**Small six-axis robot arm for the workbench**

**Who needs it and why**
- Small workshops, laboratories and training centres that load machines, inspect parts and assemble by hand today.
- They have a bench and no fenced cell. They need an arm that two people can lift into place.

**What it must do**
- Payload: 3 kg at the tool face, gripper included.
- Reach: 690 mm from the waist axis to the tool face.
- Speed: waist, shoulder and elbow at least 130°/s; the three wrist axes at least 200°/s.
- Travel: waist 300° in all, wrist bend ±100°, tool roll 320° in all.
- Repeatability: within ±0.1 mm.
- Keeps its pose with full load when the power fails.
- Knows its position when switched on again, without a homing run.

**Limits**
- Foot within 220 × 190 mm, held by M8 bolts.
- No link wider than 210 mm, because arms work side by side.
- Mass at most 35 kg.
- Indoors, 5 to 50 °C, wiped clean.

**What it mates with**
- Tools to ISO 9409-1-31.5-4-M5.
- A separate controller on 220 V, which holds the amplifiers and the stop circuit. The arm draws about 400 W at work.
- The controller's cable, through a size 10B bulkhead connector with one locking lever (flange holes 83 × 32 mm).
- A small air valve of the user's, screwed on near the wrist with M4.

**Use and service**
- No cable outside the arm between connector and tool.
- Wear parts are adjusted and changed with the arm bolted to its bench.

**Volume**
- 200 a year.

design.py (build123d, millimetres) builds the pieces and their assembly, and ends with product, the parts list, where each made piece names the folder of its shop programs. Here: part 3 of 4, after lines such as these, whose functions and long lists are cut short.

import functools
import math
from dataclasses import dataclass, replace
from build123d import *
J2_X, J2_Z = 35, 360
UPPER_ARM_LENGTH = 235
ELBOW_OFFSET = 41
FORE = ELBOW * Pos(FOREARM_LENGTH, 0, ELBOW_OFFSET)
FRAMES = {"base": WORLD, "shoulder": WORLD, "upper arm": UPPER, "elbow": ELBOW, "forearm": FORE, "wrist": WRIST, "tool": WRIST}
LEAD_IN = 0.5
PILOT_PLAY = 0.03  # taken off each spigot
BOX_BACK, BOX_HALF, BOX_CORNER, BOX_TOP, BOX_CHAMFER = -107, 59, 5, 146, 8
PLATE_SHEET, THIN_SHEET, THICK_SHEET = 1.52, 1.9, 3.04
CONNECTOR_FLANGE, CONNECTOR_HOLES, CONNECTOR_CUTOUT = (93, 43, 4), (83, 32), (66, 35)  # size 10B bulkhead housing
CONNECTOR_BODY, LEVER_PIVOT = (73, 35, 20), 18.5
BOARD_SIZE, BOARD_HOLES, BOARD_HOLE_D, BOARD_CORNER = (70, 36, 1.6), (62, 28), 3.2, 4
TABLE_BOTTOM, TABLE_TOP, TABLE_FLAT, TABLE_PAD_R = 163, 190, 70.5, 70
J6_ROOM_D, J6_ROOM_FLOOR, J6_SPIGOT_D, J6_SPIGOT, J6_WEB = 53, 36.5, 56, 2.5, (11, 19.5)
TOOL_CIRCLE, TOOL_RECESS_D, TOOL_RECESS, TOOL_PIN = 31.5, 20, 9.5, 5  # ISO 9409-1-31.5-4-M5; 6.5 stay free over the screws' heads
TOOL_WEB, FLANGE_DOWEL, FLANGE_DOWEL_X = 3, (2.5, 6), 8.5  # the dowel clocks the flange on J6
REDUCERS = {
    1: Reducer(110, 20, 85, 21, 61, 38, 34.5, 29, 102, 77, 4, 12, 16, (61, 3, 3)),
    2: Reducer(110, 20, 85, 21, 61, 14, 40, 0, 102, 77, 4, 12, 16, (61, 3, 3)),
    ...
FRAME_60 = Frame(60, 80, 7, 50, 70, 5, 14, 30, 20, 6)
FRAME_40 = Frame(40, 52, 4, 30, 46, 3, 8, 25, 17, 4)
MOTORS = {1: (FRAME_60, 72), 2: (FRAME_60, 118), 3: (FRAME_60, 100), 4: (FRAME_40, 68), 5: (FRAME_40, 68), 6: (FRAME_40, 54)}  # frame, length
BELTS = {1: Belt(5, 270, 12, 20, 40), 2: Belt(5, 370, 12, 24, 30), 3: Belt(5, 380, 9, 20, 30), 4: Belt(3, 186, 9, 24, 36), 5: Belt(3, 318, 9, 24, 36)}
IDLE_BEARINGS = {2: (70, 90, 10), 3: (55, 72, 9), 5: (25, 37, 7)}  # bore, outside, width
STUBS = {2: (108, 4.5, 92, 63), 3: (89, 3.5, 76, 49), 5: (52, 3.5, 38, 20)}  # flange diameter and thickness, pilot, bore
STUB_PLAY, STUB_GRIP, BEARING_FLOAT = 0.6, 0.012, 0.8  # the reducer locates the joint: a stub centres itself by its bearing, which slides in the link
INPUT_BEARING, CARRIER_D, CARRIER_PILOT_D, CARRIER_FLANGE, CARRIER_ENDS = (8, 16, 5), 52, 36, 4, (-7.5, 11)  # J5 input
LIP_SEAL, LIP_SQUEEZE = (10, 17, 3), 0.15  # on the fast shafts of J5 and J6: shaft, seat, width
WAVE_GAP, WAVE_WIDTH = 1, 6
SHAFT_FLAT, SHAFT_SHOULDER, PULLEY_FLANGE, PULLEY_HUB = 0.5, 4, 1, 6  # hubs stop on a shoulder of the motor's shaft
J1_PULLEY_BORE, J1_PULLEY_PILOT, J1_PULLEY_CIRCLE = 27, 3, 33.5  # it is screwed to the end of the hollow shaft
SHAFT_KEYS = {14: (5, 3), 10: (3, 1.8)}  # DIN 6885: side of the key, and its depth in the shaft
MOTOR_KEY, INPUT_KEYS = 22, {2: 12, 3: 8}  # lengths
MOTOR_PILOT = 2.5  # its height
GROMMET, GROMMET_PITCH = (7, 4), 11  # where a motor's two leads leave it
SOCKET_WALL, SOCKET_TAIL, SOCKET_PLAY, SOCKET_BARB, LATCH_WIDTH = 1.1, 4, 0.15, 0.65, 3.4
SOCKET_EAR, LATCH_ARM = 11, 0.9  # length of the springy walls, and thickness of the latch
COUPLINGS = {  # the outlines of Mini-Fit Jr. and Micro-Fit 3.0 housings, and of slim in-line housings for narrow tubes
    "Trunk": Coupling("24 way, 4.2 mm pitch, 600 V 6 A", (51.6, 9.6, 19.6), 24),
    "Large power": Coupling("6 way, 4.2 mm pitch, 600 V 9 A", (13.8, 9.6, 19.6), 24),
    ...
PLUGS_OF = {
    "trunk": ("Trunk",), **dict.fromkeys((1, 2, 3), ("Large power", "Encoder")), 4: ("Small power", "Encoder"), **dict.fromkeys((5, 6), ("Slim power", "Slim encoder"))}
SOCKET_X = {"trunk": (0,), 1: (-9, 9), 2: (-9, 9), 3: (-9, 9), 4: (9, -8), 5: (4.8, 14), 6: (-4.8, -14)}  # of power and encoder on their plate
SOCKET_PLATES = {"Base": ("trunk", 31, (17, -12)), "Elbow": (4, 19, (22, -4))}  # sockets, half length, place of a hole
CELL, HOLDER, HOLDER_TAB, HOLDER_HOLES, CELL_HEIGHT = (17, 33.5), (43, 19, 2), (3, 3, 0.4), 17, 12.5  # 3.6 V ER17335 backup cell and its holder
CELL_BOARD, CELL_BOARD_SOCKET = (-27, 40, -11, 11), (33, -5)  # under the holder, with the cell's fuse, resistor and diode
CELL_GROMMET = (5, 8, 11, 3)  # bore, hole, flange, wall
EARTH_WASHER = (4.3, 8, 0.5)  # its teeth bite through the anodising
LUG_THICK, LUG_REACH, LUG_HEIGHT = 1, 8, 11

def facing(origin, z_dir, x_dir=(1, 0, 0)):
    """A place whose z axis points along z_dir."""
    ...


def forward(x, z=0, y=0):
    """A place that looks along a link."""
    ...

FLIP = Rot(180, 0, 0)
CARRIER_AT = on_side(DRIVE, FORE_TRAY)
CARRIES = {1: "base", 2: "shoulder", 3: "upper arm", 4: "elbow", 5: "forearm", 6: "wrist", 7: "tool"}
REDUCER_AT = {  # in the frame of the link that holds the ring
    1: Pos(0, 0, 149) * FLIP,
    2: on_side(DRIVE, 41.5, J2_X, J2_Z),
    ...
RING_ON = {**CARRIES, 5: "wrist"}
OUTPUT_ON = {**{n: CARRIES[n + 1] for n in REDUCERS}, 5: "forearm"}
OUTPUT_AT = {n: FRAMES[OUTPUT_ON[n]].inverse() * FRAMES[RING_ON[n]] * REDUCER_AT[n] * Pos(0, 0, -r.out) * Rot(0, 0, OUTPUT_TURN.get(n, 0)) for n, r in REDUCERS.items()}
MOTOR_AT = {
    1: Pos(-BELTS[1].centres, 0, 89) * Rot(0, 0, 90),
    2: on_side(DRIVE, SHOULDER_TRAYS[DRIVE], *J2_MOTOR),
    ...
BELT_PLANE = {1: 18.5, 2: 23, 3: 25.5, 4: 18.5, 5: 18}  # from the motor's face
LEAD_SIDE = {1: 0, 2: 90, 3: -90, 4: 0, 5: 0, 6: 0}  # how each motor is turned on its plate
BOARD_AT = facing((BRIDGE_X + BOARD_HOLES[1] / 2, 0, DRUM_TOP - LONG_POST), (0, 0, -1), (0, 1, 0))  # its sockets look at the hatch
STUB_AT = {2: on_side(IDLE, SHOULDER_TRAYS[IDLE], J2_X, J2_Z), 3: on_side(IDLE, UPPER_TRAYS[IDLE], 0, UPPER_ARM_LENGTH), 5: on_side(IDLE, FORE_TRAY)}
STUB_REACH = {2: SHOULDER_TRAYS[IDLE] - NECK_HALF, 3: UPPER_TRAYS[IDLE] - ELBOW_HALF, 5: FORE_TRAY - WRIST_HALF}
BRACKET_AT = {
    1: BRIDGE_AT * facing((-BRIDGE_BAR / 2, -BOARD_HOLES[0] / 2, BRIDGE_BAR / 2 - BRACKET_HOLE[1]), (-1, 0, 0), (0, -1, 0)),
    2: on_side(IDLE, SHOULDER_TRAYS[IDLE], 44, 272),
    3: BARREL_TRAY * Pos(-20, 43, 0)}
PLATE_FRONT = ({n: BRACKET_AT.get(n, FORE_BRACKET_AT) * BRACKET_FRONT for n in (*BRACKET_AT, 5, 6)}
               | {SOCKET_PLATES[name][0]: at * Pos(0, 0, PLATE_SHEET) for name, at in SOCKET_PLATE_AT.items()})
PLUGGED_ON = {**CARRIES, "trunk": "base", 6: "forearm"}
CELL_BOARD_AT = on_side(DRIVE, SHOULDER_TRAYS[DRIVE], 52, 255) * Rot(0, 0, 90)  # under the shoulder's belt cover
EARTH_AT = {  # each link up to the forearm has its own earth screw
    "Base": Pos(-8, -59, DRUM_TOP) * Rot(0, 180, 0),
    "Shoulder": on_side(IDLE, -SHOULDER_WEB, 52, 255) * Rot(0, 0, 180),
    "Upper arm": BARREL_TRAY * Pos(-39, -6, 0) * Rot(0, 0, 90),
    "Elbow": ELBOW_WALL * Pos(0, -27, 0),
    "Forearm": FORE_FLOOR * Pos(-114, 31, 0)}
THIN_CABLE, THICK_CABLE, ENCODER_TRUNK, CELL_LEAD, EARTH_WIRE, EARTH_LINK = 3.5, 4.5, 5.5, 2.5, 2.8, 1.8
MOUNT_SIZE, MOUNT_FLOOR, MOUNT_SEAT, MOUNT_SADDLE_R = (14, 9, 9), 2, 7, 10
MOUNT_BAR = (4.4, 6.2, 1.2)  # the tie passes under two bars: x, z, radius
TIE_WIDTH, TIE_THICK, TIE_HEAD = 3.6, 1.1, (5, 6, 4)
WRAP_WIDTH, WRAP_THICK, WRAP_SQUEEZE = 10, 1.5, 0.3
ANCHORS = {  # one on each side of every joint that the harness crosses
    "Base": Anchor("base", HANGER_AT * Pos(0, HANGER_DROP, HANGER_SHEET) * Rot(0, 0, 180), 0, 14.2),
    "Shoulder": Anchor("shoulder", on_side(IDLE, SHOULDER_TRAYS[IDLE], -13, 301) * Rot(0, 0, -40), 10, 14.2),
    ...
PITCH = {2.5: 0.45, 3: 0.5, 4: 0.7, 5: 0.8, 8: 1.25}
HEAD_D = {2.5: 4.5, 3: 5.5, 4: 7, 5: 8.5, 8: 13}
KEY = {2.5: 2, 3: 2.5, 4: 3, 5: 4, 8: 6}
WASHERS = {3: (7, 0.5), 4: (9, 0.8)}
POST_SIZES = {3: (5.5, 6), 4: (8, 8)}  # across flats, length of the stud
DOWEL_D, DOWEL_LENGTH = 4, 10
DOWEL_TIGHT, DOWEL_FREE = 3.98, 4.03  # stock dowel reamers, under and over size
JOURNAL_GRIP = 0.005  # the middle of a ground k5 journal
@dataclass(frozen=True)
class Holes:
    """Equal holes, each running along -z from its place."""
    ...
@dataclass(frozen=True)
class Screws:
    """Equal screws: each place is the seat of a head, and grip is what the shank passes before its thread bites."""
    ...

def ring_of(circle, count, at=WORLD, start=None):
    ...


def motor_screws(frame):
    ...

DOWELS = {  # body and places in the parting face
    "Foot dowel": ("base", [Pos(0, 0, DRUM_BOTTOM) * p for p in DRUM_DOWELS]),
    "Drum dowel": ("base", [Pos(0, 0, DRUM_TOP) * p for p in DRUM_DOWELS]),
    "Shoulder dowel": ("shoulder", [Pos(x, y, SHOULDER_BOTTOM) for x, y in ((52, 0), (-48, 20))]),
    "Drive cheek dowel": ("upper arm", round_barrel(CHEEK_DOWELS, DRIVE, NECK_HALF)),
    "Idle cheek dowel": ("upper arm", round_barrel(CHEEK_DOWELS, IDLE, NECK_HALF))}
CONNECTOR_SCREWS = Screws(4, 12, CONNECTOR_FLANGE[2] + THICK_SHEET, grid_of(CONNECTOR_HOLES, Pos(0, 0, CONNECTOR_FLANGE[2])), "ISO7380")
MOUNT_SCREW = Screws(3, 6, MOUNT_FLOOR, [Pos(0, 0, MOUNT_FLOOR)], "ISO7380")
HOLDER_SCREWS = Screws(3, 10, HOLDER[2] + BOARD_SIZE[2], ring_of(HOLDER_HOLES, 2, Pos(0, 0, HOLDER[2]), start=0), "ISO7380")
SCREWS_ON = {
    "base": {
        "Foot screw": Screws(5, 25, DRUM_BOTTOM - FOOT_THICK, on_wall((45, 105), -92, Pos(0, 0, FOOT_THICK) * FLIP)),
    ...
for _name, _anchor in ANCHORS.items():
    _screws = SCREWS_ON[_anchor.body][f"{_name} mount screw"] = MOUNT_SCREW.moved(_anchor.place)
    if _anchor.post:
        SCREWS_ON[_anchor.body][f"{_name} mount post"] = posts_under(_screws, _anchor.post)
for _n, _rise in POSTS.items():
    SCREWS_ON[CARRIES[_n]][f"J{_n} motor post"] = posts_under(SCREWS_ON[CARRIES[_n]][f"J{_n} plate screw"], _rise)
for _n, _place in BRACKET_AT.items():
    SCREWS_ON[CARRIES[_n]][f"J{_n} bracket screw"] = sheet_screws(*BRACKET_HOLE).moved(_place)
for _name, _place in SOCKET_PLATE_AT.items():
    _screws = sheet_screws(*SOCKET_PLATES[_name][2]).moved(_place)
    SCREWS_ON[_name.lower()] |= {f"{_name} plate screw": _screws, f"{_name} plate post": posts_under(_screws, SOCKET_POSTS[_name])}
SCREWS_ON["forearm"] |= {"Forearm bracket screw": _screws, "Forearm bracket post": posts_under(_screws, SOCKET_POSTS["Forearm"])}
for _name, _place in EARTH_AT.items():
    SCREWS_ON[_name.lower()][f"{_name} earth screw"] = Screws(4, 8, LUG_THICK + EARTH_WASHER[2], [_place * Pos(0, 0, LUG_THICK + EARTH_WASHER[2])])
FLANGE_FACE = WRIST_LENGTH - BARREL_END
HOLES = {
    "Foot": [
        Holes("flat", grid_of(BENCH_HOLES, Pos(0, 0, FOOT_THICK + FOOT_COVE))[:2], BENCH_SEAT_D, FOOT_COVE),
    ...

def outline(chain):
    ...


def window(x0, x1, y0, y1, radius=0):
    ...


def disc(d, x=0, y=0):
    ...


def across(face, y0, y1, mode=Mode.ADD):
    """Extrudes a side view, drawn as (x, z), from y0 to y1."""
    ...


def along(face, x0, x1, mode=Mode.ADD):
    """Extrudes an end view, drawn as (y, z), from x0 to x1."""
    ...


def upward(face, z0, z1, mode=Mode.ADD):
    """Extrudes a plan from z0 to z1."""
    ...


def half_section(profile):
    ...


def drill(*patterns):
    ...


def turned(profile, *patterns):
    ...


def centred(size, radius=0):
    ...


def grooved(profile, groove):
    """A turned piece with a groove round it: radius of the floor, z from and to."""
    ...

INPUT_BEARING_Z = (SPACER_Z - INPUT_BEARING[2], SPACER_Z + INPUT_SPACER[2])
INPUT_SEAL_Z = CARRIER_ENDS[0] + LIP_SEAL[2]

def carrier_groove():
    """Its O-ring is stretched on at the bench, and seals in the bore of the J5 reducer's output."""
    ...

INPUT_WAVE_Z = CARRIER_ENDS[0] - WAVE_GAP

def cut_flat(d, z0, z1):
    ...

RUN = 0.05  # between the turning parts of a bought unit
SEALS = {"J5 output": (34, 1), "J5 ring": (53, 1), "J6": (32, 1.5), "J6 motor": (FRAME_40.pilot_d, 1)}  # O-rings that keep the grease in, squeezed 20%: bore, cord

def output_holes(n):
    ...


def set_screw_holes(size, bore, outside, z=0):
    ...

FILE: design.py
def shaft_key(d, length):
    side, _ = SHAFT_KEYS[d]
    with BuildPart() as key:
        with BuildSketch():
            SlotOverall(length, side, rotation=90)
        extrude(amount=side)
    return key.part


def key_on(d, shoulder, length):
    """A key as it lies in its shaft, 1 mm from the shoulder."""
    return forward(d / 2 - SHAFT_KEYS[d][1], shoulder + 1 + length / 2) * shaft_key(d, length)


def pulley_half(n):
    return (BELTS[n].width + 1) / 2


def motor_key():
    return key_on(FRAME_60.shaft_d, SHAFT_SHOULDER, MOTOR_KEY)


def input_key(n):
    return key_on(REDUCERS[n].shaft_d, PULLEY_Z[n] - pulley_half(n), INPUT_KEYS[n])


def j1_pulley_screws():
    face = PULLEY_Z[1] + pulley_half(1)
    return Screws(3, 20, face - REDUCERS[1].shaft_end, ring_of(J1_PULLEY_CIRCLE, 6, Pos(0, 0, face)))


WAVE_HUB_R, WAVE_SCREW_Z = 8, 1.5 * WAVE_WIDTH


def wave_holes(n):
    return [j1_pulley_screws().tapped()] if n == 1 else [set_screw_holes(3, REDUCERS[n].shaft_d, WAVE_HUB_R, WAVE_SCREW_Z)] if n > 4 else []


def wave_generator(n):
    """J1 to J4: on the unit's own input shaft. J5 and J6: with a hub that is set on the shaft."""
    r = REDUCERS[n]
    shaft, wave, bore = r.shaft_d / 2, r.wave_d / 2, r.bore / 2
    if n > 4:
        return turned([(shaft, 0), (wave, 0, LEAD_IN), (wave, WAVE_WIDTH, LEAD_IN), (WAVE_HUB_R, WAVE_WIDTH), (WAVE_HUB_R, 2 * WAVE_WIDTH), (shaft, 2 * WAVE_WIDTH)],
                      *wave_holes(n))
    keyed, shoulder = r.shaft_d in SHAFT_KEYS, PULLEY_Z[n] - pulley_half(n)
    neck = [(shaft + 1, 0), (shaft + 1, shoulder), (shaft, shoulder)] if keyed else [(shaft, 0)]
    with BuildPart() as generator:
        revolve(half_section([(bore, -8), (wave, -8), (wave, 0), *neck, (shaft, r.shaft_end, 0.3), (bore, r.shaft_end)]), Axis.Z)
        if keyed:
            add(input_key(n), mode=Mode.SUBTRACT)
        elif n == 4:
            cut_flat(r.shaft_d, shoulder - PULLEY_HUB, r.shaft_end)
        drill(*wave_holes(n))
    return generator.part


def grommet_places(n):
    frame, length = MOTORS[n]
    return [Rot(0, 0, LEAD_SIDE[n]) * Pos(way * GROMMET_PITCH / 2, GROMMET[0] / 2 + 1.5 - frame.side / 2, frame.encoder - length) * FLIP for way in (1, -1)]


def motor_stator(n):
    """Flange, wound case and the grommets of its two leads; J2's and J3's also hold the brake, and J6's an oil seal."""
    frame, length = MOTORS[n]
    back = frame.encoder - length
    with BuildPart() as motor:
        with BuildSketch():
            Rectangle(frame.side, frame.side)
            Circle(frame.corner_d / 2, mode=Mode.INTERSECT)
        extrude(amount=back)
        with BuildSketch(Plane.XY.offset(-frame.flange)):
            with PolarLocations(frame.circle / 2 + 5, 4, 45):
                SlotCenterToCenter(10, HEAD_D[frame.screw] + 2)
        extrude(amount=back, mode=Mode.SUBTRACT)
        upward(disc(frame.pilot_d), 0, MOTOR_PILOT)
        upward(disc(frame.shaft_d + 2 + 2 * RUN), back, MOTOR_PILOT, Mode.SUBTRACT)
        if n == 6:
            upward(disc(LIP_SEAL[1]), MOTOR_PILOT - LIP_SEAL[2], MOTOR_PILOT, Mode.SUBTRACT)
        upward(disc(frame.side / 2 + 1), back + 5, -frame.flange, Mode.SUBTRACT)
        for place in grommet_places(n):
            extrude(place * disc(GROMMET[0]), GROMMET[1])
        drill(motor_screws(frame).clear())
    return motor.part


def motor_rotor(n):
    frame, length = MOTORS[n]
    r, drum, back = frame.shaft_d / 2, frame.side / 4, frame.encoder - length
    with BuildPart() as rotor:
        revolve(half_section([(0, back + 0.5), (r, back + 0.5), (r, back + 5.1), (drum, back + 5.1), (drum, -frame.flange - 0.1), (r + 1, -frame.flange - 0.1),
                              (r + 1, SHAFT_SHOULDER), (r, SHAFT_SHOULDER), (r, frame.shaft, LEAD_IN), (0, frame.shaft)]), Axis.Z)
        if frame.shaft_d in SHAFT_KEYS:
            add(motor_key(), mode=Mode.SUBTRACT)
        else:
            cut_flat(frame.shaft_d, SHAFT_SHOULDER, frame.shaft)
    return rotor.part


def motor_encoder(n):
    frame, length = MOTORS[n]
    with BuildPart() as encoder:
        revolve(half_section([(0, -length), (0.4 * frame.side, -length, 2), (0.4 * frame.side, frame.encoder - length), (0, frame.encoder - length)]), Axis.Z)
        upward(Rot(0, 0, LEAD_SIDE[n]) * window(-frame.side, frame.side, -frame.side, GROMMET[0] + 3 - frame.side / 2), -length, 0, Mode.SUBTRACT)
    return encoder.part


def plug_outline(kind, play=0):
    width, height, _ = COUPLINGS[kind].plug
    with BuildSketch() as sketch:
        Rectangle(width + play, height + play)
        chamfer(sketch.vertices().group_by(Axis.Y)[0], 1.2)  # key
    return sketch.face()


def ridge(corners):
    """A catch or latch, drawn as (y, z)."""
    along(Face(Wire.make_polygon(corners)), -LATCH_WIDTH / 2, LATCH_WIDTH / 2)


def catch(face, z, way):
    """A ramp on one half of a coupling; it rises along z by way, and ends square at z."""
    ridge([(face, z - 2.5 * way), (face + SOCKET_BARB, z), (face, z)])


def latch(root, start, face, z, way):
    """An arm on the other half, which hooks behind that catch."""
    arm, hook = max(root, face) + SOCKET_BARB + SOCKET_PLAY, z + way * SOCKET_PLAY
    ridge([(root, start), (arm + LATCH_ARM, start), (arm + LATCH_ARM, hook + 2 * way), (arm, hook + 2 * way), (face + SOCKET_PLAY, hook), (arm, hook),
           (arm, start + 2 * way), (root, start + 2 * way)])


@functools.cache
def panel_socket(kind):
    c = COUPLINGS[kind]
    end, wall, behind = c.section[0] / 2, c.section[1] / 2, -PLATE_SHEET
    with BuildPart() as socket:
        upward(centred(c.section), -SOCKET_TAIL, c.mouth)
        upward(plug_outline(kind, play=0.1), c.end - c.plug[2], c.mouth, Mode.SUBTRACT)
        upward(centred((2 * end - 3.2, 2 * wall + 3)), behind - 1, behind)  # a stop behind the plate
        for way in (1, -1):  # and a barb on a springy wall before it
            across(Face(Wire.make_polygon([(way * x, z) for x, z in ((end, 2.5), (end + SOCKET_BARB, SOCKET_PLAY), (end, SOCKET_PLAY))])), -LATCH_WIDTH / 2, LATCH_WIDTH / 2)
            upward(Pos(way * (end - 1.2), 0) * centred((0.8, 2 * wall)), -SOCKET_TAIL, SOCKET_EAR - SOCKET_TAIL, Mode.SUBTRACT)
        if c.slim:
            latch(wall, c.mouth - 6, c.plug[1] / 2, c.mouth + 3, 1)
        else:
            catch(wall, c.mouth - 3, -1)
    return socket.part


@functools.cache
def cable_plug(kind):
    c = COUPLINGS[kind]
    with BuildPart() as plug:
        upward(plug_outline(kind), c.end - c.plug[2], c.end)
        if c.slim:
            catch(c.plug[1] / 2, c.mouth + 3, 1)
        else:
            latch(c.plug[1] / 2, c.end, c.section[1] / 2, c.mouth - 3, -1)
    return plug.part


def make_cell_holder():
    """Its contacts sit in the end walls, and their tabs are soldered to the board"""
    length, width, floor = HOLDER
    with BuildPart() as holder:
        upward(centred(HOLDER), 0, CELL_HEIGHT + 2.5)
        for way in (1, -1):  # leaves the end walls, and a pair of clips between them
            upward(Pos(way * (CELL[1] / 4 + 2), 0) * centred((CELL[1] / 2 - 4, width)), floor, length, Mode.SUBTRACT)
        along(disc(CELL[0], 0, CELL_HEIGHT), -CELL[1] / 2, CELL[1] / 2, Mode.SUBTRACT)
        upward(centred((CELL[1], CELL[0] - 1)), floor, CELL_HEIGHT, Mode.SUBTRACT)
        upward(centred((length + 2 * HOLDER_TAB[0], HOLDER_TAB[1])), 0, HOLDER_TAB[2])
        drill(HOLDER_SCREWS.clear())
    return holder.part


def make_backup_cell():
    r, half = CELL[0] / 2, CELL[1] / 2
    return turned([(0, -half), (r, -half, 0.5), (r, half - 1, 0.5), (2.5, half - 1), (2.5, half), (0, half)])


def pulley_sizes(n, large):
    """Teeth, bore and set screw."""
    belt = BELTS[n]
    bore = (INPUT_BEARING[0] if n == 5 else REDUCERS[n].shaft_d) if large else MOTORS[n][0].shaft_d
    return belt.large if large else belt.small, bore, 4 if belt.pitch == 5 else 3


def pulley_hub(n, large):
    """Diameter of the hub, and z of the face that stops on the shaft's shoulder or bearing."""
    bore, half = pulley_sizes(n, large)[1], pulley_half(n)
    if not large:
        return bore + (14 if bore in SHAFT_KEYS else 10), SHAFT_SHOULDER - BELT_PLANE[n]
    return {1: (bore + 6, REDUCERS[1].shaft_end - PULLEY_Z[1] - J1_PULLEY_PILOT), 4: (bore + 10, -half - PULLEY_HUB), 5: (bore + 2, CARRIER_ENDS[1] - PULLEY_Z[5])}.get(n)


def set_screw_z(n, large):
    """In the middle of the hub, where it is long enough."""
    return (pulley_hub(n, large)[1] - pulley_half(n) - PULLEY_FLANGE * (not large)) / 2 if n == 4 or not large else 0


def pulley_holes(n, large):
    teeth, bore, size = pulley_sizes(n, large)
    if n == 1 and large:
        return j1_pulley_screws().moved(Pos(0, 0, -PULLEY_Z[n])).clear()
    z = set_screw_z(n, large)
    return set_screw_holes(size, bore, pulley_hub(n, large)[0] / 2 if z else BELTS[n].tip_r(teeth), z)


def pulley(n, large):
    belt, (teeth, bore, _), hub = BELTS[n], pulley_sizes(n, large), pulley_hub(n, large)
    tip, half = belt.tip_r(teeth), pulley_half(n)
    back = hub[1] if hub else -half
    with BuildPart() as wheel:
        with BuildSketch():
            Circle(tip)
            with PolarLocations(tip - 0.12 * belt.pitch, teeth):
                Circle(0.3 * belt.pitch, mode=Mode.SUBTRACT)
        extrude(amount=half, both=True)
        if not large:  # the motor pulley's flanges guide the belt
            upward(disc(2 * tip + belt.pitch), half, half + PULLEY_FLANGE)
            upward(disc(2 * tip + belt.pitch), -half - PULLEY_FLANGE, -half)
        if hub:
            upward(disc(hub[0]), back, -half)
        if large and REDUCERS[n].bore:  # a step in the bore stops on the end of the hollow shaft
            upward(disc(bore), back, REDUCERS[n].shaft_end - PULLEY_Z[n], Mode.SUBTRACT)
            Hole((J1_PULLEY_BORE if n == 1 else REDUCERS[n].bore) / 2)
        else:
            Hole(bore / 2)
        if bore in SHAFT_KEYS:
            side, depth = SHAFT_KEYS[bore]
            upward(window(0, bore / 2 + side - depth + 0.3, -side / 2, side / 2), back, 2 * half, Mode.SUBTRACT)
        drill(pulley_holes(n, large))
    return wheel.part


def timing_belt(n):
    """Drawn from the tips of the pulleys outward; its teeth are left off"""
    belt = BELTS[n]
    with BuildPart() as band:
        for back, mode in ((0.3 * belt.pitch, Mode.ADD), (0, Mode.SUBTRACT)):
            upward(outline(((0, 0, belt.tip_r(belt.small) + back), 0, (belt.centres, 0, belt.tip_r(belt.large) + back), 0)), -belt.width / 2, belt.width / 2, mode)
    return band.part


def bearing_ring(sizes, outer):
    bore, outside, width = sizes
    r = bore / 2 + 0.16 * (outside - bore) + RUN * outer
    race, seat_r = [(r, 0), (r + 0.06 * width, width / 2), (r, width)], (outside if outer else bore) / 2
    return turned([*race, (seat_r, width, 0.3), (seat_r, 0, 0.3)])


def o_ring(name):
    bore, cord = SEALS[name]
    with BuildPart() as ring:
        Torus((bore + cord) / 2, cord / 2)
    return ring.part


def make_lip_seal():
    """Its back is z = 0, and its lip points to the grease."""
    shaft, seat_r, width = LIP_SEAL[0] / 2, LIP_SEAL[1] / 2, LIP_SEAL[2]
    return turned([(shaft + 0.6, 0), (seat_r, 0), (seat_r, width, 0.3), (seat_r - 1.2, width), (seat_r - 1.2, 1), (shaft + 1.3, 1),
                   (shaft + 0.7, width - 0.3), (shaft - LIP_SQUEEZE, width - 0.8)])


# ---------------------------------------------------------------- bought parts that hold the harness
@functools.cache
def make_tie_mount():
    (length, _, height), (bar_x, bar_z, bar_r), channel = MOUNT_SIZE, MOUNT_BAR, TIE_WIDTH / 2 + 0.2
    with BuildPart() as mount:
        upward(centred(MOUNT_SIZE, 1), 0, height)
        across(disc(2 * MOUNT_SADDLE_R, 0, MOUNT_SEAT + MOUNT_SADDLE_R), -length, length, Mode.SUBTRACT)
        across(window(-length, length, bar_z - bar_r - TIE_THICK - 0.2, height), -channel, channel, Mode.SUBTRACT)
        for way in (1, -1):
            across(disc(2 * bar_r, way * bar_x, bar_z), -channel, channel)
        drill(replace(MOUNT_SCREW.clear(), counterbore=(6, height)))
    return mount.part


def harness_wrap(name):
    """Rubber tape round the cables; the tie squeezes it into them."""
    anchor = ANCHORS[name]
    with BuildPart() as wrap:
        for more, mode in ((WRAP_THICK - WRAP_SQUEEZE, Mode.ADD), (-WRAP_SQUEEZE, Mode.SUBTRACT)):
            section = outline(anchor.chain(more)) if anchor.flat else disc(anchor.bundle + 2 * more, 0, anchor.height)
            across(section, -WRAP_WIDTH / 2, WRAP_WIDTH / 2, mode)
    return wrap.part


def cable_tie(name):
    """Drawn tight round the wrap and under the saddle's bars, with its tail cut off."""
    anchor, (bar_x, bar_z, bar_r), wrap = ANCHORS[name], MOUNT_BAR, WRAP_THICK - WRAP_SQUEEZE
    (length, width, height), top = TIE_HEAD, 2 * anchor.height - MOUNT_SEAT
    with BuildPart() as tie:
        across(window(-length / 2, length / 2, top + TIE_THICK / 2, top + height, 0.5), -width / 2, width / 2)
        for more, mode in ((TIE_THICK, Mode.ADD), (0, Mode.SUBTRACT)):
            across(outline(((-bar_x, bar_z, bar_r + more), 0, (bar_x, bar_z, bar_r + more), 0, *anchor.chain(wrap + more))), -TIE_WIDTH / 2, TIE_WIDTH / 2, mode)
    return tie.part


def make_cell_lead_grommet():
    bore, hole, flange, wall = CELL_GROMMET
    return grooved([(bore / 2, -wall - 1.5, 0.5), (flange / 2, -wall - 1.5, 0.8), (flange / 2, 1.5, 0.8), (bore / 2, 1.5, 0.5)], (hole / 2, -wall, 0))


# ---------------------------------------------------------------- connector and fasteners
LEVER_SIDE = ((11, -2), (17, -8), (29, 3), (38, 3), (38, -2), (35, -2), (36, -5), (43, -5), (45, 6), (35, 24), (25, 24), (10, 4))
LEVER_SHEET, LEVER_PIN_D, INSERT_FACE = 1.2, 7, 14


def make_connector_housing():
    """Flange and holes are those of size 10B; its gaskets are left off"""
    length, width, height = CONNECTOR_BODY
    with BuildPart() as housing:
        upward(centred(CONNECTOR_FLANGE, 4), 0, CONNECTOR_FLANGE[2])
        upward(centred(CONNECTOR_BODY, 4), 0, height)
        along(disc(LEVER_PIN_D, 0, LEVER_PIVOT), -length / 2 - 3, length / 2 + 3)
        upward(centred((length - 6, width - 6), 2), 0, 2 * height, Mode.SUBTRACT)
        drill(CONNECTOR_SCREWS.clear())
    return housing.part


def make_connector_insert():
    with BuildPart() as insert:
        upward(centred((CONNECTOR_BODY[0] - 6, CONNECTOR_BODY[1] - 6), 2), 0, INSERT_FACE)
        with BuildSketch(Plane.XY.offset(INSERT_FACE)):  # contacts
            with GridLocations(6, 4.4, 7, 6):
                Circle(0.8)
        extrude(amount=5)
    return insert.part


def make_connector_lever():
    inside = CONNECTOR_BODY[0] / 2 + 0.1
    with BuildPart() as lever:
        with BuildSketch(Plane.ZY) as cheek_plate:
            Polygon(*LEVER_SIDE, align=None)
            fillet(cheek_plate.vertices().filter_by(lambda v: not 34 < v.X < 39), 3)
            with Locations((LEVER_PIVOT, 0)):
                Circle(LEVER_PIN_D / 2, mode=Mode.SUBTRACT)
            with Locations((27, 6.5)):
                Circle(2, mode=Mode.SUBTRACT)
        extrude(amount=inside + LEVER_SHEET, both=True)
        upward(window(-inside, inside, -inside, 20), 0, 2 * inside, Mode.SUBTRACT)
    return lever.part


def make_earth_terminal():
    with BuildPart() as lug:
        upward(outline(((0, 0, 4), 0, (LUG_REACH, 0, 3), 0)), 0, LUG_THICK)
        upward(disc(5, LUG_REACH), 0, LUG_HEIGHT)
        Hole(EARTH_WASHER[0] / 2)
    return lug.part


def make_earth_washer():
    bore, outside, thick = EARTH_WASHER
    with BuildPart() as washer:
        with BuildSketch():
            Circle(outside / 2)
            with PolarLocations(outside / 2, 8):
                Rectangle(1.8, 1, mode=Mode.SUBTRACT)
        extrude(amount=-thick)
        Hole(bore / 2)
    return washer.part


def cut_socket(across_flats, top, depth):
    with BuildSketch(Plane.XY.offset(top)) as socket:
        RegularPolygon(across_flats / 2, 6, major_radius=False)
    extrude(socket.sketch, -depth, mode=Mode.SUBTRACT)


@functools.cache
def screw(standard, size, length):
    if standard == "ISO10644":
        return washer_screw(size, length)
    r = size / 2
    shank = [(0, -length), (r, -length, 0.12 * size)]
    head, top, key = {
        "ISO4762": ([(r, 0), (HEAD_D[size] / 2, 0), (HEAD_D[size] / 2, size, 0.1 * size)], size, KEY[size]),
        "ISO7380": ([(r, 0), (0.95 * size, 0), (0.95 * size, 0.1 * size), (0.75 * size, 0.35 * size), (0.42 * size, 0.55 * size)], 0.55 * size, r + 0.5),
        "ISO10642": ([(r, -0.62 * size), (1.12 * size, 0)], 0, 2),
        "ISO4026": ([(r, 0)], 0, r)}[standard]
    with BuildPart() as part:
        revolve(half_section(shank + head + [(0, top)]), Axis.Z)
        cut_socket(key, top, 0.35 * size if standard == "ISO7380" else 0.52 * size)
    return part.part


def washer_screw(size, length):
    washer_d, washer = WASHERS[size]
    plain = screw("ISO4762", size, length)
    with BuildPart() as part:
        add(Pos(0, 0, washer) * plain)
        upward(disc(washer_d), 0, washer)
    return part.part


@functools.cache
def post(size, rise):
    flats, stud = POST_SIZES[size]
    with BuildPart() as part:
        with BuildSketch():
            RegularPolygon(flats / 2, 6, major_radius=False)
        extrude(amount=rise)
        revolve(half_section([(0, -stud), (size / 2, -stud, 0.12 * size), (size / 2, 0), (0, 0)]), Axis.Z)
        drill(post_thread(size, rise))
    return part.part


def post_thread(size, rise):
    return Holes("tap", [Pos(0, 0, rise)], size, min(3 * size, rise - 4))


def make_dowel(d=DOWEL_D, length=DOWEL_LENGTH):
    return turned([(0, 0), (d / 2, 0, d / 10), (d / 2, length, d / 10), (0, length)])


# ---------------------------------------------------------------- places in the product
MOTOR = {n: FRAMES[CARRIES[n]] * at for n, at in MOTOR_AT.items()}
REDUCER = {n: FRAMES[RING_ON[n]] * at for n, at in REDUCER_AT.items()}
OUTPUT = {n: FRAMES[OUTPUT_ON[n]] * at * Pos(0, 0, REDUCERS[n].out) for n, at in OUTPUT_AT.items()}
INPUT = {**REDUCER, 5: FORE * CARRIER_AT}
WAVE = {**REDUCER, 5: INPUT[5] * Pos(0, 0, INPUT_WAVE_Z) * FLIP, 6: MOTOR[6] * Pos(0, 0, SHAFT_SHOULDER + 2 * WAVE_WIDTH) * FLIP}
SMALL_PULLEY = {n: MOTOR[n] * Pos(0, 0, z) for n, z in BELT_PLANE.items()}
PULLEY_Z = {n: round((INPUT[n].inverse() * at).position.Z, 3) for n, at in SMALL_PULLEY.items()}
LARGE_PULLEY = {n: INPUT[n] * Pos(0, 0, z) for n, z in PULLEY_Z.items()}
BELT = {n: facing(at.position, Plane(at).z_dir, LARGE_PULLEY[n].position - at.position) for n, at in SMALL_PULLEY.items()}
STUB = {n: FRAMES[CARRIES[n]] * at for n, at in STUB_AT.items()}
IDLE_BEARING = {n: at * Pos(0, 0, -STUB_REACH[n] - IDLE_BEARINGS[n][2]) for n, at in STUB.items()}
INPUT_BEARINGS = [INPUT[5] * Pos(0, 0, z) for z in INPUT_BEARING_Z]
SEAL = {name: REDUCER[n] * Pos(0, 0, REDUCERS[n].ring - 0.3 * SEALS[name][1]) for name, n in (("J5 ring", 5), ("J6", 6))}
SEAL["J5 output"] = INPUT[5] * Pos(0, 0, sum(carrier_groove()[1:]) / 2)
SEAL["J6 motor"] = MOTOR[6] * Pos(0, 0, 0.4 * SEALS["J6 motor"][1])
SOCKET = {n: [FRAMES[PLUGGED_ON[n]] * PLATE_FRONT[n] * Pos(x, 0, 0) for x in SOCKET_X[n]] for n in PLUGS_OF}
COUPLED = {kind: [(n, SOCKET[n][kinds.index(kind)]) for n, kinds in PLUGS_OF.items() if kind in kinds] for kind in COUPLINGS}
EARTH_LUG = {name: FRAMES[name.lower()] * at * Pos(0, 0, EARTH_WASHER[2]) for name, at in EARTH_AT.items()}
ANCHOR = {name: FRAMES[anchor.body] * anchor.place for name, anchor in ANCHORS.items()}
KEYED_MOTORS = (1, 2, 3)


def set_screws_on(place, bore, size):
    """Two set screws: one bears on the key or on the shaft's flat, the other a quarter turn from it."""
    side, depth = SHAFT_KEYS.get(bore, (0, SHAFT_FLAT))
    return Screws(size, 4, 0, [place * Rot(0, 0, turn) * forward(bore / 2 + proud + 4) for turn, proud in ((0, side - depth), (90, 0))], "ISO4026")


FASTENERS = {name: (body, screws.moved(FRAMES[body])) for body, table in SCREWS_ON.items() for name, screws in table.items()}
FASTENERS["J1 input pulley screw"] = ("J1 input", j1_pulley_screws().moved(INPUT[1]))
for _n in BELTS:
    FASTENERS[f"J{_n} motor pulley set screw"] = (f"J{_n} rotor", set_screws_on(SMALL_PULLEY[_n] * Pos(0, 0, set_screw_z(_n, False)), *pulley_sizes(_n, False)[1:]))
    if _n > 1:
        FASTENERS[f"J{_n} input pulley set screw"] = (f"J{_n} input", set_screws_on(LARGE_PULLEY[_n] * Pos(0, 0, set_screw_z(_n, True)), *pulley_sizes(_n, True)[1:]))
for _n, _body in ((5, "J5 input"), (6, "J6 rotor")):
    FASTENERS[f"J{_n} hub set screw"] = (_body, set_screws_on(WAVE[_n] * Pos(0, 0, WAVE_SCREW_Z), REDUCERS[_n].shaft_d, 3))


def screws(name):
    s = FASTENERS[name][1]
    return [place * (post(s.size, s.rise) if s.rise else screw(s.standard, s.size, s.length)) for place in s.places]


def dowels(name):
    body, places = DOWELS[name]
    return [FRAMES[body] * place * Pos(0, 0, -DOWEL_LENGTH / 2) * make_dowel() for place in places]


# ---------------------------------------------------------------- harness
def spot(body, x, y, z):
    return body, (FRAMES[body] * Pos(x, y, z)).position


def through_tie(name, *run):
    anchor = ANCHORS[name]
    return [(anchor.body, (ANCHOR[name] * Pos(0, y, anchor.height)).position) for y in run]


TRUNK = {  # corners of the harness's centre line, up to each tie; a loose turn round J2 and J3 winds and unwinds with the joint, and one in the elbow shares J4's twist
    "Shoulder": [
        *through_tie("Base", 20), spot("shoulder", 0, 0, 208), spot("shoulder", -1, -60, 211), spot("shoulder", -42, -64, 224), *through_tie("Shoulder", -45, 17)],
    "Upper arm": [
        spot("shoulder", -3, -67, 381), spot("shoulder", 35, -68, 402), spot("shoulder", 76, -68, 381), spot("shoulder", 75, -68, 327), spot("shoulder", 36, -70, 318),
        spot("shoulder", J2_X, -62, J2_Z), spot("upper arm", 0, -6, 0), spot("upper arm", -33, -5, 71), spot("upper arm", -38, -74, 87), *through_tie("Upper arm", -15, 30)],
    "Elbow": [
        spot("upper arm", 36, -75, 238), spot("upper arm", 15, -75, 268), spot("upper arm", -25, -75, 266), spot("upper arm", -42, -75, 224), spot("upper arm", -16, -75, 204),
        spot("upper arm", 0, -70, UPPER_ARM_LENGTH), spot("elbow", -3, -30, -2), *through_tie("Elbow", -8, 35)],
    "Root": [spot("elbow", -42, -24, 60), spot("elbow", -48, 0, ELBOW_OFFSET), *through_tie("Root", -10, 10)]}
LAST_TIE = {"Cell": "Shoulder", "J2": "Shoulder", "J3": "Upper arm", "J4": "Elbow", "J5": "Root", "J6": "Root"}
RIM = ("J4 encoder", "J5 encoder", "J6 encoder", "J6 power", "J5 power", "J4 power")  # in their order round the bundle

SLOTS = {  # radius and angle of the other cables
    "Shoulder": {"J3 power": (4.85, 141.5), "J2 power": (4.85, 197), "Cell": (5.85, 234), "J3 encoder": (1.8, 79), "J2 encoder": (1.8, 259)},
    "Upper arm": {"J3 power": (3.8, 180), "J3 encoder": (0.5, 0)}}
TRUNK_LAY = -50  # how the bundle is turned in the base
WRIST_TRUNK = [  # the J6 motor's own leads, with their turn round J5
    *through_tie("Forearm", 80), spot("forearm", 26, -53, -22), spot("forearm", -3, -54, -32), spot("forearm", -1, -54, 2),
    spot("wrist", -1, -35, 0), *through_tie("Wrist", -20, 9)]
WRIST_LAY = (0, 0, 0, 0, 0, -18, -37, -37)  # the pair turns in the stub, and lies flat on both saddles
BEND = 3.3  # radius, in diameters of the cable
BOARD_SOCKETS = {n: (18 * ((n - 1) % 3 - 1), 12.5 - 9.5 * ((n - 1) // 3)) for n in MOTORS}
BOARD_INLET, BOARD_CELL = (0, -11), (31, 4)
WAYS = {  # a number is a straight run from a terminal, or from a tie; the corners between are given in the frame of their link
    "J1 power feed": (7, (-71, -44, 73), (-46, -44, 77), 22),
    "J2 power feed": (30, (-12, 12, 22), 10),
    "J3 power feed": (19, (-9, 7, 17), 12),
    "J4 power feed": (16, (-4, -6, 26), 6),
    "J5 power feed": (20, 20),
    "J6 power feed": (18, (6, -6, 27), 7),
    "J2 power tail": (6, (-71, 44, 76), 17),
    "J3 power tail": (11, (-80, 35, 77), (-44, 35, 79), 17),
    "J4 power tail": (8, (-81, 46, 74), (-56, 43, 68), (-21, 66, 75), 13),
    "J5 power tail": (6, (-70, 45, 81), 22),
    "J6 power tail": (12, (-82, 34, 81), (-5, 34, 85), 8),
    "J1 encoder feed": (30, (21, -65, 81), 20),
    "J2 encoder feed": (35, (20, 8, 20), 11),
    "J3 encoder feed": (13, (28, 5, 31), 22),
    "J4 encoder feed": (13, (38, 21, 17), 12),
    "J5 encoder feed": (15, (28, 6, 39), 31),
    "J6 encoder feed": (14, (30, -9, 29), 14),
    "J2 power branch": (23, 7),
    "J2 encoder branch": (13, (5, -58, 319), 7),
    "J3 power branch": (12, (-17, -70, 171), 17),
    "J3 encoder branch": (13, (-12, -64, 176), 8),
    "J4 power branch": (6, (-14, -20, 71), 24),
    "J4 encoder branch": (9, (-2, -12, 74), 25),
    "J5 power branch": (19, 37),
    "J5 encoder branch": (21, (-138, -14, -19), 19),
    "J6 power branch": (17, (-142, -25, -42), 7),
    "J6 encoder branch": (23, (-142, -6, -21), 15),
    "J1 power lead": (18, 19),
    "J1 encoder lead": (8, 22),
    "J2 power lead": (25, (13, -93, 215), 18),
    "J2 encoder lead": (21, 28),
    "J3 power lead": (36, 8),
    "J3 encoder lead": (26, 14),
    "J4 power lead": (9, 19),
    "J4 encoder lead": (9, 28),
    "J5 power lead": (6, (-138, -39, 29), 18),
    "J5 encoder lead": (7, (-128, -63, 34), 16),
    "J6 power lead": (15, (-142, -58, 22), 6, 3),
    "J6 encoder lead": (13, 6, 2),
    "Encoder trunk": (13, (-77, -37, 33), 50),
    "Cell feed": (16, 29),
    "Cell branch": (29, (30, -46, 218), (30, 68, 210), 26),
    "Base earth": (4, (-76, -42, 80), (-52, -46, 83), 7),
    "Shoulder earth": (7, (19, -42, 284), 5),
    "Upper arm earth": (14, (-74, -68, 181), 8),
    "Elbow earth": (4, 4),
    "Forearm earth": (6, 39)}
CONTACTS = {  # y and z where each cable leaves the back of the connector
    1: (-26, 82), 2: (26, 69), 3: (26, 74), 4: (26, 78), 5: (26, 82), 6: (26, 86), "encoders": (-27, 74), "earth": (-24, 86)}
TRUNK_PINS = {2: -19, 3: -6, 4: 4, 5: 13, 6: 21}  # where each motor's cores lie along the trunk's coupling


def corners_of(body, name):
    return [spot(body, *entry) if isinstance(entry, tuple) else entry for entry in WAYS[name]]


def slot(name, tie):
    """Where a cable lies in the bundle; those of the rim touch each other."""
    r = (ANCHORS[tie].bundle - THIN_CABLE) / 2
    r, angle = (r, (2 * (RIM.index(name) - RIM.index("J6 power")) + 1) * math.degrees(math.asin(THIN_CABLE / 2 / r))) if name in RIM else SLOTS[tie][name]
    return Vector(r, 0).rotate(Axis.Z, TRUNK_LAY + angle)


def beside(first_tie, line, slots):
    """The corners of one cable, which keeps its place in the bundle round every bend."""
    axes, corners = [Plane(ANCHOR[first_tie]).x_dir, Plane(ANCHOR[first_tie]).z_dir], []
    for k, ((body, here), place) in enumerate(zip(line, slots)):
        offset = axes[0] * place.X + axes[1] * place.Y
        if 0 < k < len(line) - 1:
            way_in = (here - line[k - 1][1]).normalized()
            mitre = (way_in + (line[k + 1][1] - here).normalized()).normalized()
            offset -= way_in * (offset.dot(mitre) / way_in.dot(mitre))
            axes = [axis - mitre * (2 * axis.dot(mitre)) for axis in axes]
        corners.append((body, here + offset))
    return corners


def up_trunk(name):
    """A cable's feed in the base, its way in the bundle, and its branch behind the last tie that holds it."""
    last = LAST_TIE[name.split()[0]]
    (*feed, run_in), (run_out, *branch) = corners_of("base", f"{name} feed"), corners_of(ANCHORS[last].body, f"{name} branch")
    ties = list(TRUNK)[:list(TRUNK).index(last) + 1]
    line = through_tie("Base", -run_in) + [corner for tie in ties for corner in TRUNK[tie]][:-1] + through_tie(last, run_out)
    slots = [slot(name, tie) for tie in ties for _ in TRUNK[tie]]
    return feed + beside("Base", line, slots[:1] + slots) + branch


def round_wrist(name, way):
    run_out, *lead, run_in, run_to_motor = corners_of("forearm", f"{name} lead")
    slots = [Vector(way * THIN_CABLE / 2, 0).rotate(Axis.Z, lay) for lay in WRIST_LAY]
    return [run_out, *lead, *beside("Forearm", through_tie("Forearm", -run_in) + WRIST_TRUNK, slots), run_to_motor]


def between_ends(first, start, corners, last, end):
    out, *middle, back = corners
    square = lambda body, place, run: [(body, (place * Pos(0, 0, z)).position) for z in (0, run)]
    return square(first, start, out) + middle + square(last, end, back)[::-1]


def contact(name):
    y, z = CONTACTS[name]
    return forward(BOX_BACK - THICK_SHEET, z, y)


def on_board(x, y, board=BOARD_AT):
    return board * Pos(x, y, BOARD_SIZE[2])


def wire_entries(n, which, x=0, y=0):
    """Of a coupling's socket and of its plug."""
    socket = SOCKET[n][which] * Pos(x, y, 0)
    return socket * Pos(0, 0, -SOCKET_TAIL) * FLIP, socket * Pos(0, 0, COUPLINGS[PLUGS_OF[n][which]].end)


def cable(d, finish, corners):
    """Rounds the corners to bends; the cell's lead bends with the bundle."""
    (first, start), (last, end), radius = corners[0], corners[-1], BEND * (THIN_CABLE if d == CELL_LEAD else d)
    through = [[first, start, (corners[1][1] - start).normalized()]]
    for (_, before), (body, here), (_, after) in zip(corners, corners[1:], corners[2:]):
        way_in, way_out = (here - before).normalized(), (after - here).normalized()
        reach = radius * math.tan(math.radians(way_in.get_angle(way_out)) / 2)
        through += [[body, here - way_in * reach, way_in], [body, here + way_out * reach, way_out]] if reach > 0.5 else [[body, here, way_out]]
    through.append([last, end, (end - corners[-2][1]).normalized()])
    return {"d": d, "finish": finish, "through": through}


def motor_cables(n, which):
    """The harness's cable to a coupling, and the motor's own lead from it. Power for the moving links passes the trunk's coupling first."""
    name, body, kind = f"J{n} {('power', 'encoder')[which]}", PLUGGED_ON[n], PLUGS_OF[n][which]
    d, finish = THICK_CABLE if kind == "Large power" else THIN_CABLE, ("orange plastic", "green plastic")[which]
    harness_end, lead_end = wire_entries(n, which)[::-1 if COUPLINGS[kind].slim else 1]
    source, runs = on_board(*BOARD_SOCKETS[n]) if which else contact(n), []
    if n > 1 and not which:
        socket, source = wire_entries("trunk", 0, TRUNK_PINS[n])
        runs.append(between_ends("base", contact(n), corners_of("base", f"{name} tail"), "base", socket))
    feed = up_trunk(name) if n > 1 else corners_of("base", f"{name} feed")
    lead = round_wrist(name, (1, -1)[which]) if n == 6 else corners_of(body, f"{name} lead")
    runs += [between_ends("base", source, feed, body, harness_end),
             between_ends(body, lead_end, lead, CARRIES[n], MOTOR[n] * grommet_places(n)[which] * Pos(0, 0, GROMMET[1]))]
    return [(d, finish, run) for run in runs]


def earth_wire(name, n):
    """From the connector, or from the earth contact of the link's own power socket."""
    body = name.lower()
    source = contact("earth") if n == 1 else wire_entries(n, 0, y=-min(4, COUPLINGS[PLUGS_OF[n][0]].section[1] / 2 - 1))[0]
    return EARTH_WIRE if n == 1 else EARTH_LINK, "yellow plastic", between_ends(body, source, corners_of(body, f"{name} earth"), body, EARTH_LUG[name] * Pos(LUG_REACH, 0, LUG_HEIGHT))


def harness_corners():
    return [*(run for n in MOTORS for which in (0, 1) for run in motor_cables(n, which)),
            (ENCODER_TRUNK, "green plastic", between_ends("base", contact("encoders"), corners_of("base", "Encoder trunk"), "base", on_board(*BOARD_INLET))),
            (CELL_LEAD, "red plastic", between_ends("base", on_board(*BOARD_CELL), up_trunk("Cell"), "shoulder", on_board(*CELL_BOARD_SOCKET, CELL_BOARD_AT))),
            *(earth_wire(name, n) for n, name in enumerate(EARTH_AT, 1))]


# ---------------------------------------------------------------- bill of materials
ALUMINIUM, SHEET, ANODISED = "aluminium 6061-T6", "aluminium 5052-H32", "aluminium"
ACETAL, SHAFT_STEEL = "acetal (POM)", "alloy steel 42CrMo4"
REDUCER_NAMES = {  # name, grams, turns of the input for one of the joint
    1: ("strain wave reducer SHG-25-50-2UH, size 25, ratio 50, hollow shaft, sealed, with crossed roller bearing", 2100, 51),
    2: ("strain wave reducer SHG-25-80-2UJ, size 25, ratio 80, input shaft shortened to order, sealed, with crossed roller bearing", 2100, 81),
    3: ("strain wave reducer SHG-20-80-2UJ, size 20, ratio 80, input shaft shortened to order, sealed, with crossed roller bearing", 1380, 81),
    4: ("strain wave reducer SHG-14-50-2UH, size 14, ratio 50, hollow shaft, sealed, with crossed roller bearing", 710, 51),
    5: ("strain wave reducer SHG-14-50-2SO, size 14, ratio 50, with crossed roller bearing", 410, -50),
    6: ("strain wave reducer unit, cup type, size 11, ratio 50, sealed, with crossed roller bearing", 180, -50)}
MOTOR_NAMES = {
    1: ("AC servo motor 200 W 220 V 0.64 N m 3000 rpm, 60 frame, multi-turn absolute encoder", 800),
    2: ("AC servo motor 400 W 220 V 1.27 N m 3000 rpm, 60 frame, multi-turn absolute encoder, 24 V brake 1.5 N m", 1500),
    3: ("AC servo motor 200 W 220 V 0.64 N m 3000 rpm, 60 frame, multi-turn absolute encoder, 24 V brake 1.5 N m", 1150),
    4: ("AC servo motor 100 W 220 V 0.32 N m 3000 rpm, 40 frame, multi-turn absolute encoder", 420),
    5: ("AC servo motor 100 W 220 V 0.32 N m 3000 rpm, 40 frame, multi-turn absolute encoder", 420),
    6: ("AC servo motor 50 W 220 V 0.16 N m 3000 rpm, 40 frame, multi-turn absolute encoder, with shaft oil seal", 300)}
BEARING_NAMES = {2: ("ball bearing 61814-2RS 70x90x10", 140), 3: ("ball bearing 61811-2RS 55x72x9", 84), 5: ("BEARING 6805", 22)}
MADE = {
    ALUMINIUM: ("Foot", "Base drum", "Base top", "Turntable", "Shoulder", "Upper arm neck", "Drive cheek", "Idle cheek", "Elbow housing", "Elbow cap",
                "Forearm", "Wrist housing", "Output housing", "Tool flange", "Shoulder belt cover", "Shoulder cable cover", "Upper arm belt cover",
                "Upper arm cable cover", "Forearm belt cover", "Forearm cable cover", "J2 stub", "J3 stub", "J5 stub", "J5 input carrier",
                "Wide motor plate", "J3 motor plate", "J4 motor plate", "J5 motor plate", "Harness bridge", "J1 nut ring"),
    SHEET: ("Bottom cover", "Connector plate", "Neck lid", "Forearm lid", "Socket bracket", "Forearm socket bracket", "Base socket plate", "Elbow socket plate", "Tie hanger"),
    ACETAL: ("J1 cable sleeve", "J4 cable sleeve", "J2 stub liner", "J3 stub liner", "J5 stub liner"),
    SHAFT_STEEL: ("J5 input shaft", "J5 input spacer"),
    "FR4": ("Encoder board", "Cell board")}
FINISHES = {ALUMINIUM: ANODISED, SHEET: ANODISED, ACETAL: "white plastic", SHAFT_STEEL: "steel", "FR4": "green plastic"}


def threads(holes):
    return [{"male": False, "d": holes.d, "pitch": PITCH[holes.d], "from": p.position, "to": (p * Pos(0, 0, -holes.depth)).position}
            for p in holes.places if holes.kind == "tap"]


def bought(name, material, finish, grams, holes=None):
    return {"bought": name, "material": material, "finish": finish, "grams": round(grams, 1), **({"threads": threads(holes)} if holes and holes.kind == "tap" else {})}


def bought_screw(name, s):
    """Those on the outside are stainless. All go in with medium thread lock, but for the earth screws, which have toothed washers."""
    size = f"M{s.size:g}x{s.rise or s.length:g}" + " thread lock" * ("earth" not in name)
    if s.rise:
        stud = {"male": True, "d": s.size, "pitch": PITCH[s.size], "from": (0, 0, 0), "to": (0, 0, -s.length)}
        return {"bought": f"male-female hexagon standoff {size}", "material": "steel", "finish": "zinc steel", "threads": [stud, *threads(post_thread(s.size, s.rise))]}
    if s.standard == "ISO10644":
        thread = {"male": True, "d": s.size, "pitch": PITCH[s.size], "from": (0, 0, 0), "to": (0, 0, WASHERS[s.size][1] - s.length)}
        return {"bought": f"socket cap screw with captive washer, ISO 10644, {size}", "material": "steel", "finish": "blackened steel", "threads": [thread]}
    outside = any(word in name for word in ("cover", "lid", "Connector", "Cap", "Base top", "Output housing"))
    return {"bought": f"{s.standard} {size}"} | ({"material": "stainless steel 304", "finish": "stainless steel"} if outside else {})


def piece_list():
    pieces = {name: {"folder": name.lower().replace(" ", "_"), "material": material, "finish": FINISHES[material]} for material, names in MADE.items() for name in names}
    pieces |= {name: bought_screw(name, s) for name, (_, s) in FASTENERS.items()}
    pieces |= {name: {"bought": f"ISO2338 {DOWEL_D}x{DOWEL_LENGTH}"} for name in DOWELS}
    for n, (name, grams, _) in REDUCER_NAMES.items():
        ring, output = (0.6, 0.25) if n == 6 else (0.42, 0.46)  # shares of the unit's mass
        pieces[f"J{n} reducer ring"] = bought(name, "steel", "blackened steel", ring * grams)
        pieces[f"J{n} reducer output"] = bought(name, "steel", "steel", output * grams, output_holes(n))
        pieces[f"J{n} wave generator"] = bought(name, "steel", "steel", (1 - ring - output) * grams, *wave_holes(n))
    for n, (name, grams) in MOTOR_NAMES.items():
        pieces[f"J{n} motor stator"] = bought(name, "steel", "black paint", 0.7 * grams)
        pieces[f"J{n} motor rotor"] = bought(name, "steel", "steel", 0.24 * grams)
        pieces[f"J{n} encoder"] = bought(name, "PBT-GF30", "dark red plastic", 0.06 * grams)
    for n, belt in BELTS.items():
        pieces[f"J{n} belt"] = bought(f"timing belt HTD {belt.length}-{belt.pitch}M-{belt.width}, glass cord", "rubber CR", "black rubber", belt.length * belt.width * belt.pitch / 1300)
        for role, large in (("motor", False), ("input", True)):
            teeth, bore, _ = pulley_sizes(n, large)
            grams = math.pi * (belt.tip_r(teeth) ** 2 - bore ** 2 / 4) * (belt.width + PULLEY_HUB * (not large)) * 0.0027
            seat_kind = " with keyway" if bore in SHAFT_KEYS else " with bolt circle" * (n == 1)
            pieces[f"J{n} {role} pulley"] = bought(f"timing pulley HTD {belt.pitch}M, {teeth} teeth, bore {bore}{seat_kind}", "aluminium", "aluminium", grams, pulley_holes(n, large))
    for ring in ("inner", "outer"):
        pieces[f"J5 input bearing {ring} ring"] = bought("ball bearing 688-2RS 8x16x5", "steel", "steel", 1.9)
        pieces |= {f"J{n} bearing {ring} ring": bought(name, "steel", "steel", grams / 2) for n, (name, grams) in BEARING_NAMES.items()}
    pieces |= {f"{name} O-ring": {"bought": f"ORING {bore}x{cord}", "material": "rubber NBR"} for name, (bore, cord) in SEALS.items()}
    for name, anchor in ANCHORS.items():
        pieces[f"{name} harness wrap"] = bought(f"self-fusing silicone tape 0.5 x {WRAP_WIDTH}, three turns", "silicone", "black rubber", 0.06 * anchor.bundle)
        pieces[f"{name} cable tie"] = bought(f"cable tie {TIE_WIDTH} x 140, 180 N", "PA6", "black plastic", 0.4) | {"flexible": True}
    for kind, c in COUPLINGS.items():
        grams = math.prod(c.plug) / 800
        pieces[f"{kind} plug"] = bought(f"keyed latching cable plug, {c.rating}", "PA6", "white plastic", grams)
        pieces[f"{kind} socket"] = bought(f"keyed snap-in panel socket, {c.rating}", "PA6", "white plastic", 1.3 * grams)
    connector = "heavy duty connector size 10B, EMC bulkhead housing with lever, 42 contacts and earth, 250 V 10 A"
    return pieces | {
        "Connector housing": bought(connector, "aluminium", "dark grey paint", 90),
        "Connector insert": bought(connector, "PC", "grey plastic", 60),
        "Connector lever": bought(connector, "steel", "zinc steel", 40),
        "J5 shaft seal": bought("rotary shaft lip seal G {}x{}x{}".format(*LIP_SEAL), "rubber NBR", "black rubber", 0.9),
        "J6 motor oil seal": bought(MOTOR_NAMES[6][0], "rubber NBR", "black rubber", 0.9),
        "Tie mount": bought("screw-down saddle mount for cable ties, M3", "PA6", "white plastic", 0.7),
        "Cell lead grommet": bought("rubber grommet, bore {}, hole {}, flange {}, wall {}".format(*CELL_GROMMET), "rubber NBR", "black rubber", 0.4),
        "Cell holder": bought("cell holder for one 17 x 33.5 cell, with solder tabs", "PP", "black plastic", 5),
        "Backup cell": bought("lithium thionyl chloride primary cell ER17335, 3.6 V 1.7 Ah", "steel", "purple plastic", 17),
        "Motor key": bought(f"parallel key DIN 6885 A 5x5x{MOTOR_KEY}", "steel", "steel", 4.1),
        "J2 input key": bought(f"parallel key DIN 6885 A 5x5x{INPUT_KEYS[2]}", "steel", "steel", 2.1),
        "J3 input key": bought(f"parallel key DIN 6885 A 3x3x{INPUT_KEYS[3]}", "steel", "steel", 0.5),
        "Tool flange dowel": {"bought": "ISO2338 {:g}x{:g}".format(*FLANGE_DOWEL)},
        "Earth terminal": bought("right-angle crimp ring terminal M4, 0.5 to 1.5 mm2", "copper", "zinc steel", 1.5),
        "Earth washer": bought("toothed lock washer DIN 6797 A 4.3", "spring steel", "zinc steel", 0.1)}


def copies(name, count=1):
    count = len(FASTENERS[name][1].places) if name in FASTENERS else len(DOWELS[name][1]) if name in DOWELS else count
    return [f"{name}-{k + 1}" for k in range(count)]


def halves(n, half):
    """The copies of the trunk's or a motor's plugs, or of their sockets."""
    return [f"{kind} {half}-{k}" for kind, pairs in COUPLED.items() for k, (motor, _) in enumerate(pairs, 1) if motor == n]


def socket_holder(n):
    link = PLUGGED_ON[n].capitalize()
    return f"Socket bracket-{n}" if n in BRACKET_AT else f"{link} socket {'plate' if link in SOCKET_PLATES else 'bracket'}-1"


def anchor_copies(name):
    return [f"Tie mount-{list(ANCHORS).index(name) + 1}", f"{name} harness wrap-1", f"{name} cable tie-1"]


def body_list():
    fork = lambda name: [f"{name} belt cover-1", f"{name} cable cover-1"]
    bodies = {
        "base": ["Foot-1"],
        "shoulder": ["Turntable-1", "Shoulder-1", "J1 cable sleeve-1", "Wide motor plate-2", "Cell board-1", "Cell lead grommet-1", "Cell holder-1", "Backup cell-1", *fork("Shoulder")],
        "upper arm": ["Upper arm neck-1", "Drive cheek-1", "Idle cheek-1", "Neck lid-1", "J3 motor plate-1", *fork("Upper arm")],
        "elbow": ["Elbow housing-1", "Elbow cap-1", "J4 motor plate-1", "Elbow socket plate-1"],
        "forearm": ["Forearm-1", "Forearm lid-1", "J4 cable sleeve-1", "J5 motor plate-1", "Forearm socket bracket-1", "J5 input carrier-1", "J5 shaft seal-1",
                    *copies("J5 input bearing outer ring", 2), *fork("Forearm")],
        "wrist": ["Wrist housing-1", "Output housing-1", "J5 ring O-ring-1", "J6 O-ring-1", "J6 motor O-ring-1", "J6 motor oil seal-1"],
        "tool": ["Tool flange-1", "Tool flange dowel-1"]}
    for n in MOTORS:
        bodies[CARRIES[n]] += [f"J{n} motor stator-1", f"J{n} encoder-1"]
        bodies[PLUGGED_ON[n]] += halves(n, "plug") + halves(n, "socket")
        bodies[RING_ON[n]].append(f"J{n} reducer ring-1")
        bodies[OUTPUT_ON[n]].append(f"J{n} reducer output-1")
        bodies[f"J{n} rotor"] = [f"J{n} motor rotor-1", f"J{n} motor pulley-1" if n in BELTS else f"J{n} wave generator-1"] + [f"Motor key-{n}"] * (n in KEYED_MOTORS)
    for n in BELTS:
        bodies[f"J{n} input"] = [f"J{n} wave generator-1", f"J{n} input pulley-1"] + [f"J{n} input key-1"] * (n in INPUT_KEYS)
        bodies[CARRIES[n]].append(f"J{n} belt-1")
    for n in STUBS:
        bodies[CARRIES[n]] += [f"J{n} stub-1", f"J{n} stub liner-1", f"J{n} bearing inner ring-1"]
        bodies[CARRIES[n + 1]].append(f"J{n} bearing outer ring-1")
    for n in BRACKET_AT:
        bodies[CARRIES[n]].append(f"Socket bracket-{n}")
    for n, name in enumerate(EARTH_AT, 1):
        bodies[name.lower()] += [f"Earth washer-{n}", f"Earth terminal-{n}"]
    for name, anchor in ANCHORS.items():
        bodies[anchor.body] += anchor_copies(name)
    bodies["J5 input"] += ["J5 input shaft-1", "J5 input spacer-1", *copies("J5 input bearing inner ring", 2)]
    bodies["forearm"].append("J5 output O-ring-1")
    for name, (body, _) in (FASTENERS | DOWELS).items():
        bodies[body] += copies(name)
    return bodies


def join_list():
    pinned = {"Foot dowel": "Foot-1", "Drum dowel": "Base drum-1", "Shoulder dowel": "Turntable-1", "Drive cheek dowel": "Upper arm neck-1", "Idle cheek dowel": "Upper arm neck-1"}
    joins = [[pin, piece, "press"] for name, piece in pinned.items() for pin in copies(name)]
    joins += [[f"J{n} bearing inner ring-1", f"J{n} stub-1", "press"] for n in STUBS]
    joins += [[f"J{n} stub liner-1", f"J{n} stub-1", "snap"] for n in STUBS]
    joins += [[ring, "J5 input shaft-1", "press"] for ring in copies("J5 input bearing inner ring", 2)]
    for mount, wrap, tie in map(anchor_copies, ANCHORS):
        joins += [[tie, mount, "tie"], [tie, wrap, "tie"]]
    for n in PLUGS_OF:
        for plug, socket in zip(halves(n, "plug"), halves(n, "socket")):
            joins += [[socket, socket_holder(n), "snap"], [plug, socket, "snap"]]
    return joins + [["Tool flange dowel-1", "J6 reducer output-1", "press"], ["J5 shaft seal-1", "J5 input carrier-1", "press"],
                    ["Cell holder-1", "Cell board-1", "solder"], ["Backup cell-1", "Cell holder-1", "snap"]]


def turned_fits():
    """Seats, pilots and journals from the lathe: diameter, a z on it, and its class."""
    return {
        **{f"J{n} stub": [(bore + STUB_GRIP, -STUB_REACH[n] - width / 2, "js6")] for n, (bore, _, width) in IDLE_BEARINGS.items()},
        "Turntable": [(REDUCERS[1].out_d, TABLE_BOTTOM + 3, "H7")],
        "J5 input carrier": [*((INPUT_BEARING[1], z + 2, "H7") for z in INPUT_BEARING_Z), (LIP_SEAL[1], INPUT_SEAL_Z - 1, "H8"), (CARRIER_PILOT_D - PILOT_PLAY, -2, "js7")],
        "J5 input shaft": [(INPUT_BEARING[0] + JOURNAL_GRIP, 0, "js5"), (LIP_SEAL[0], INPUT_SEAL_Z - 1, "h9"), (REDUCERS[5].shaft_d, INPUT_WAVE_Z - 2, "h7")],
        "Output housing": [(REDUCERS[6].ring_d, J6_WEB[1] + 3, "H7"), (FRAME_40.pilot_d, J6_WEB[0] + 2, "H7"), (J6_SPIGOT_D - PILOT_PLAY, -1, "js7")],
        "Tool flange": [(TOOL_RECESS_D, FLANGE_FACE - 2, "H7"), (REDUCERS[6].out_d, FLANGE_FACE - TOOL_RECESS - TOOL_WEB - 1, "H7")]}


def tolerance_list():
    """Dowel holes and seats also hold their places closely. The fine general class keeps the forks' play above zero."""
    places = {"ream": 0.025, "seat": 0.05}
    fits = {name: [{"at": (p * Pos(0, 0, 1.5 - h.depth)).position, "d": h.d, "size": h.fit, "position": places[h.kind]}
                   for h in patterns if h.kind in places for p in h.places] for name, patterns in HOLES.items()}
    for name, rounds in turned_fits().items():
        fits[name] = fits.get(name, []) + [{"at": (0, 0, z), "d": d, "size": size} for d, z, size in rounds]
    tolerances = {name: {"general": "ISO 2768-fK", "features": features} for name, features in fits.items() if features}
    for name in ("Drive cheek", "Idle cheek"):  # their seats are placed from the parting face and its two dowel holes
        pins = DOWELS[f"{name} dowel"][1]
        tolerances[name]["datums"] = [(pins[0] * Pos(DOWEL_D, 0, 0)).position, *((pin * Pos(DOWEL_FREE / 2, 0, DOWEL_LENGTH / 4)).position for pin in pins)]
    return tolerances


# ---------------------------------------------------------------- motion
def z_of(place, way=1):
    return Plane(place).z_dir * way
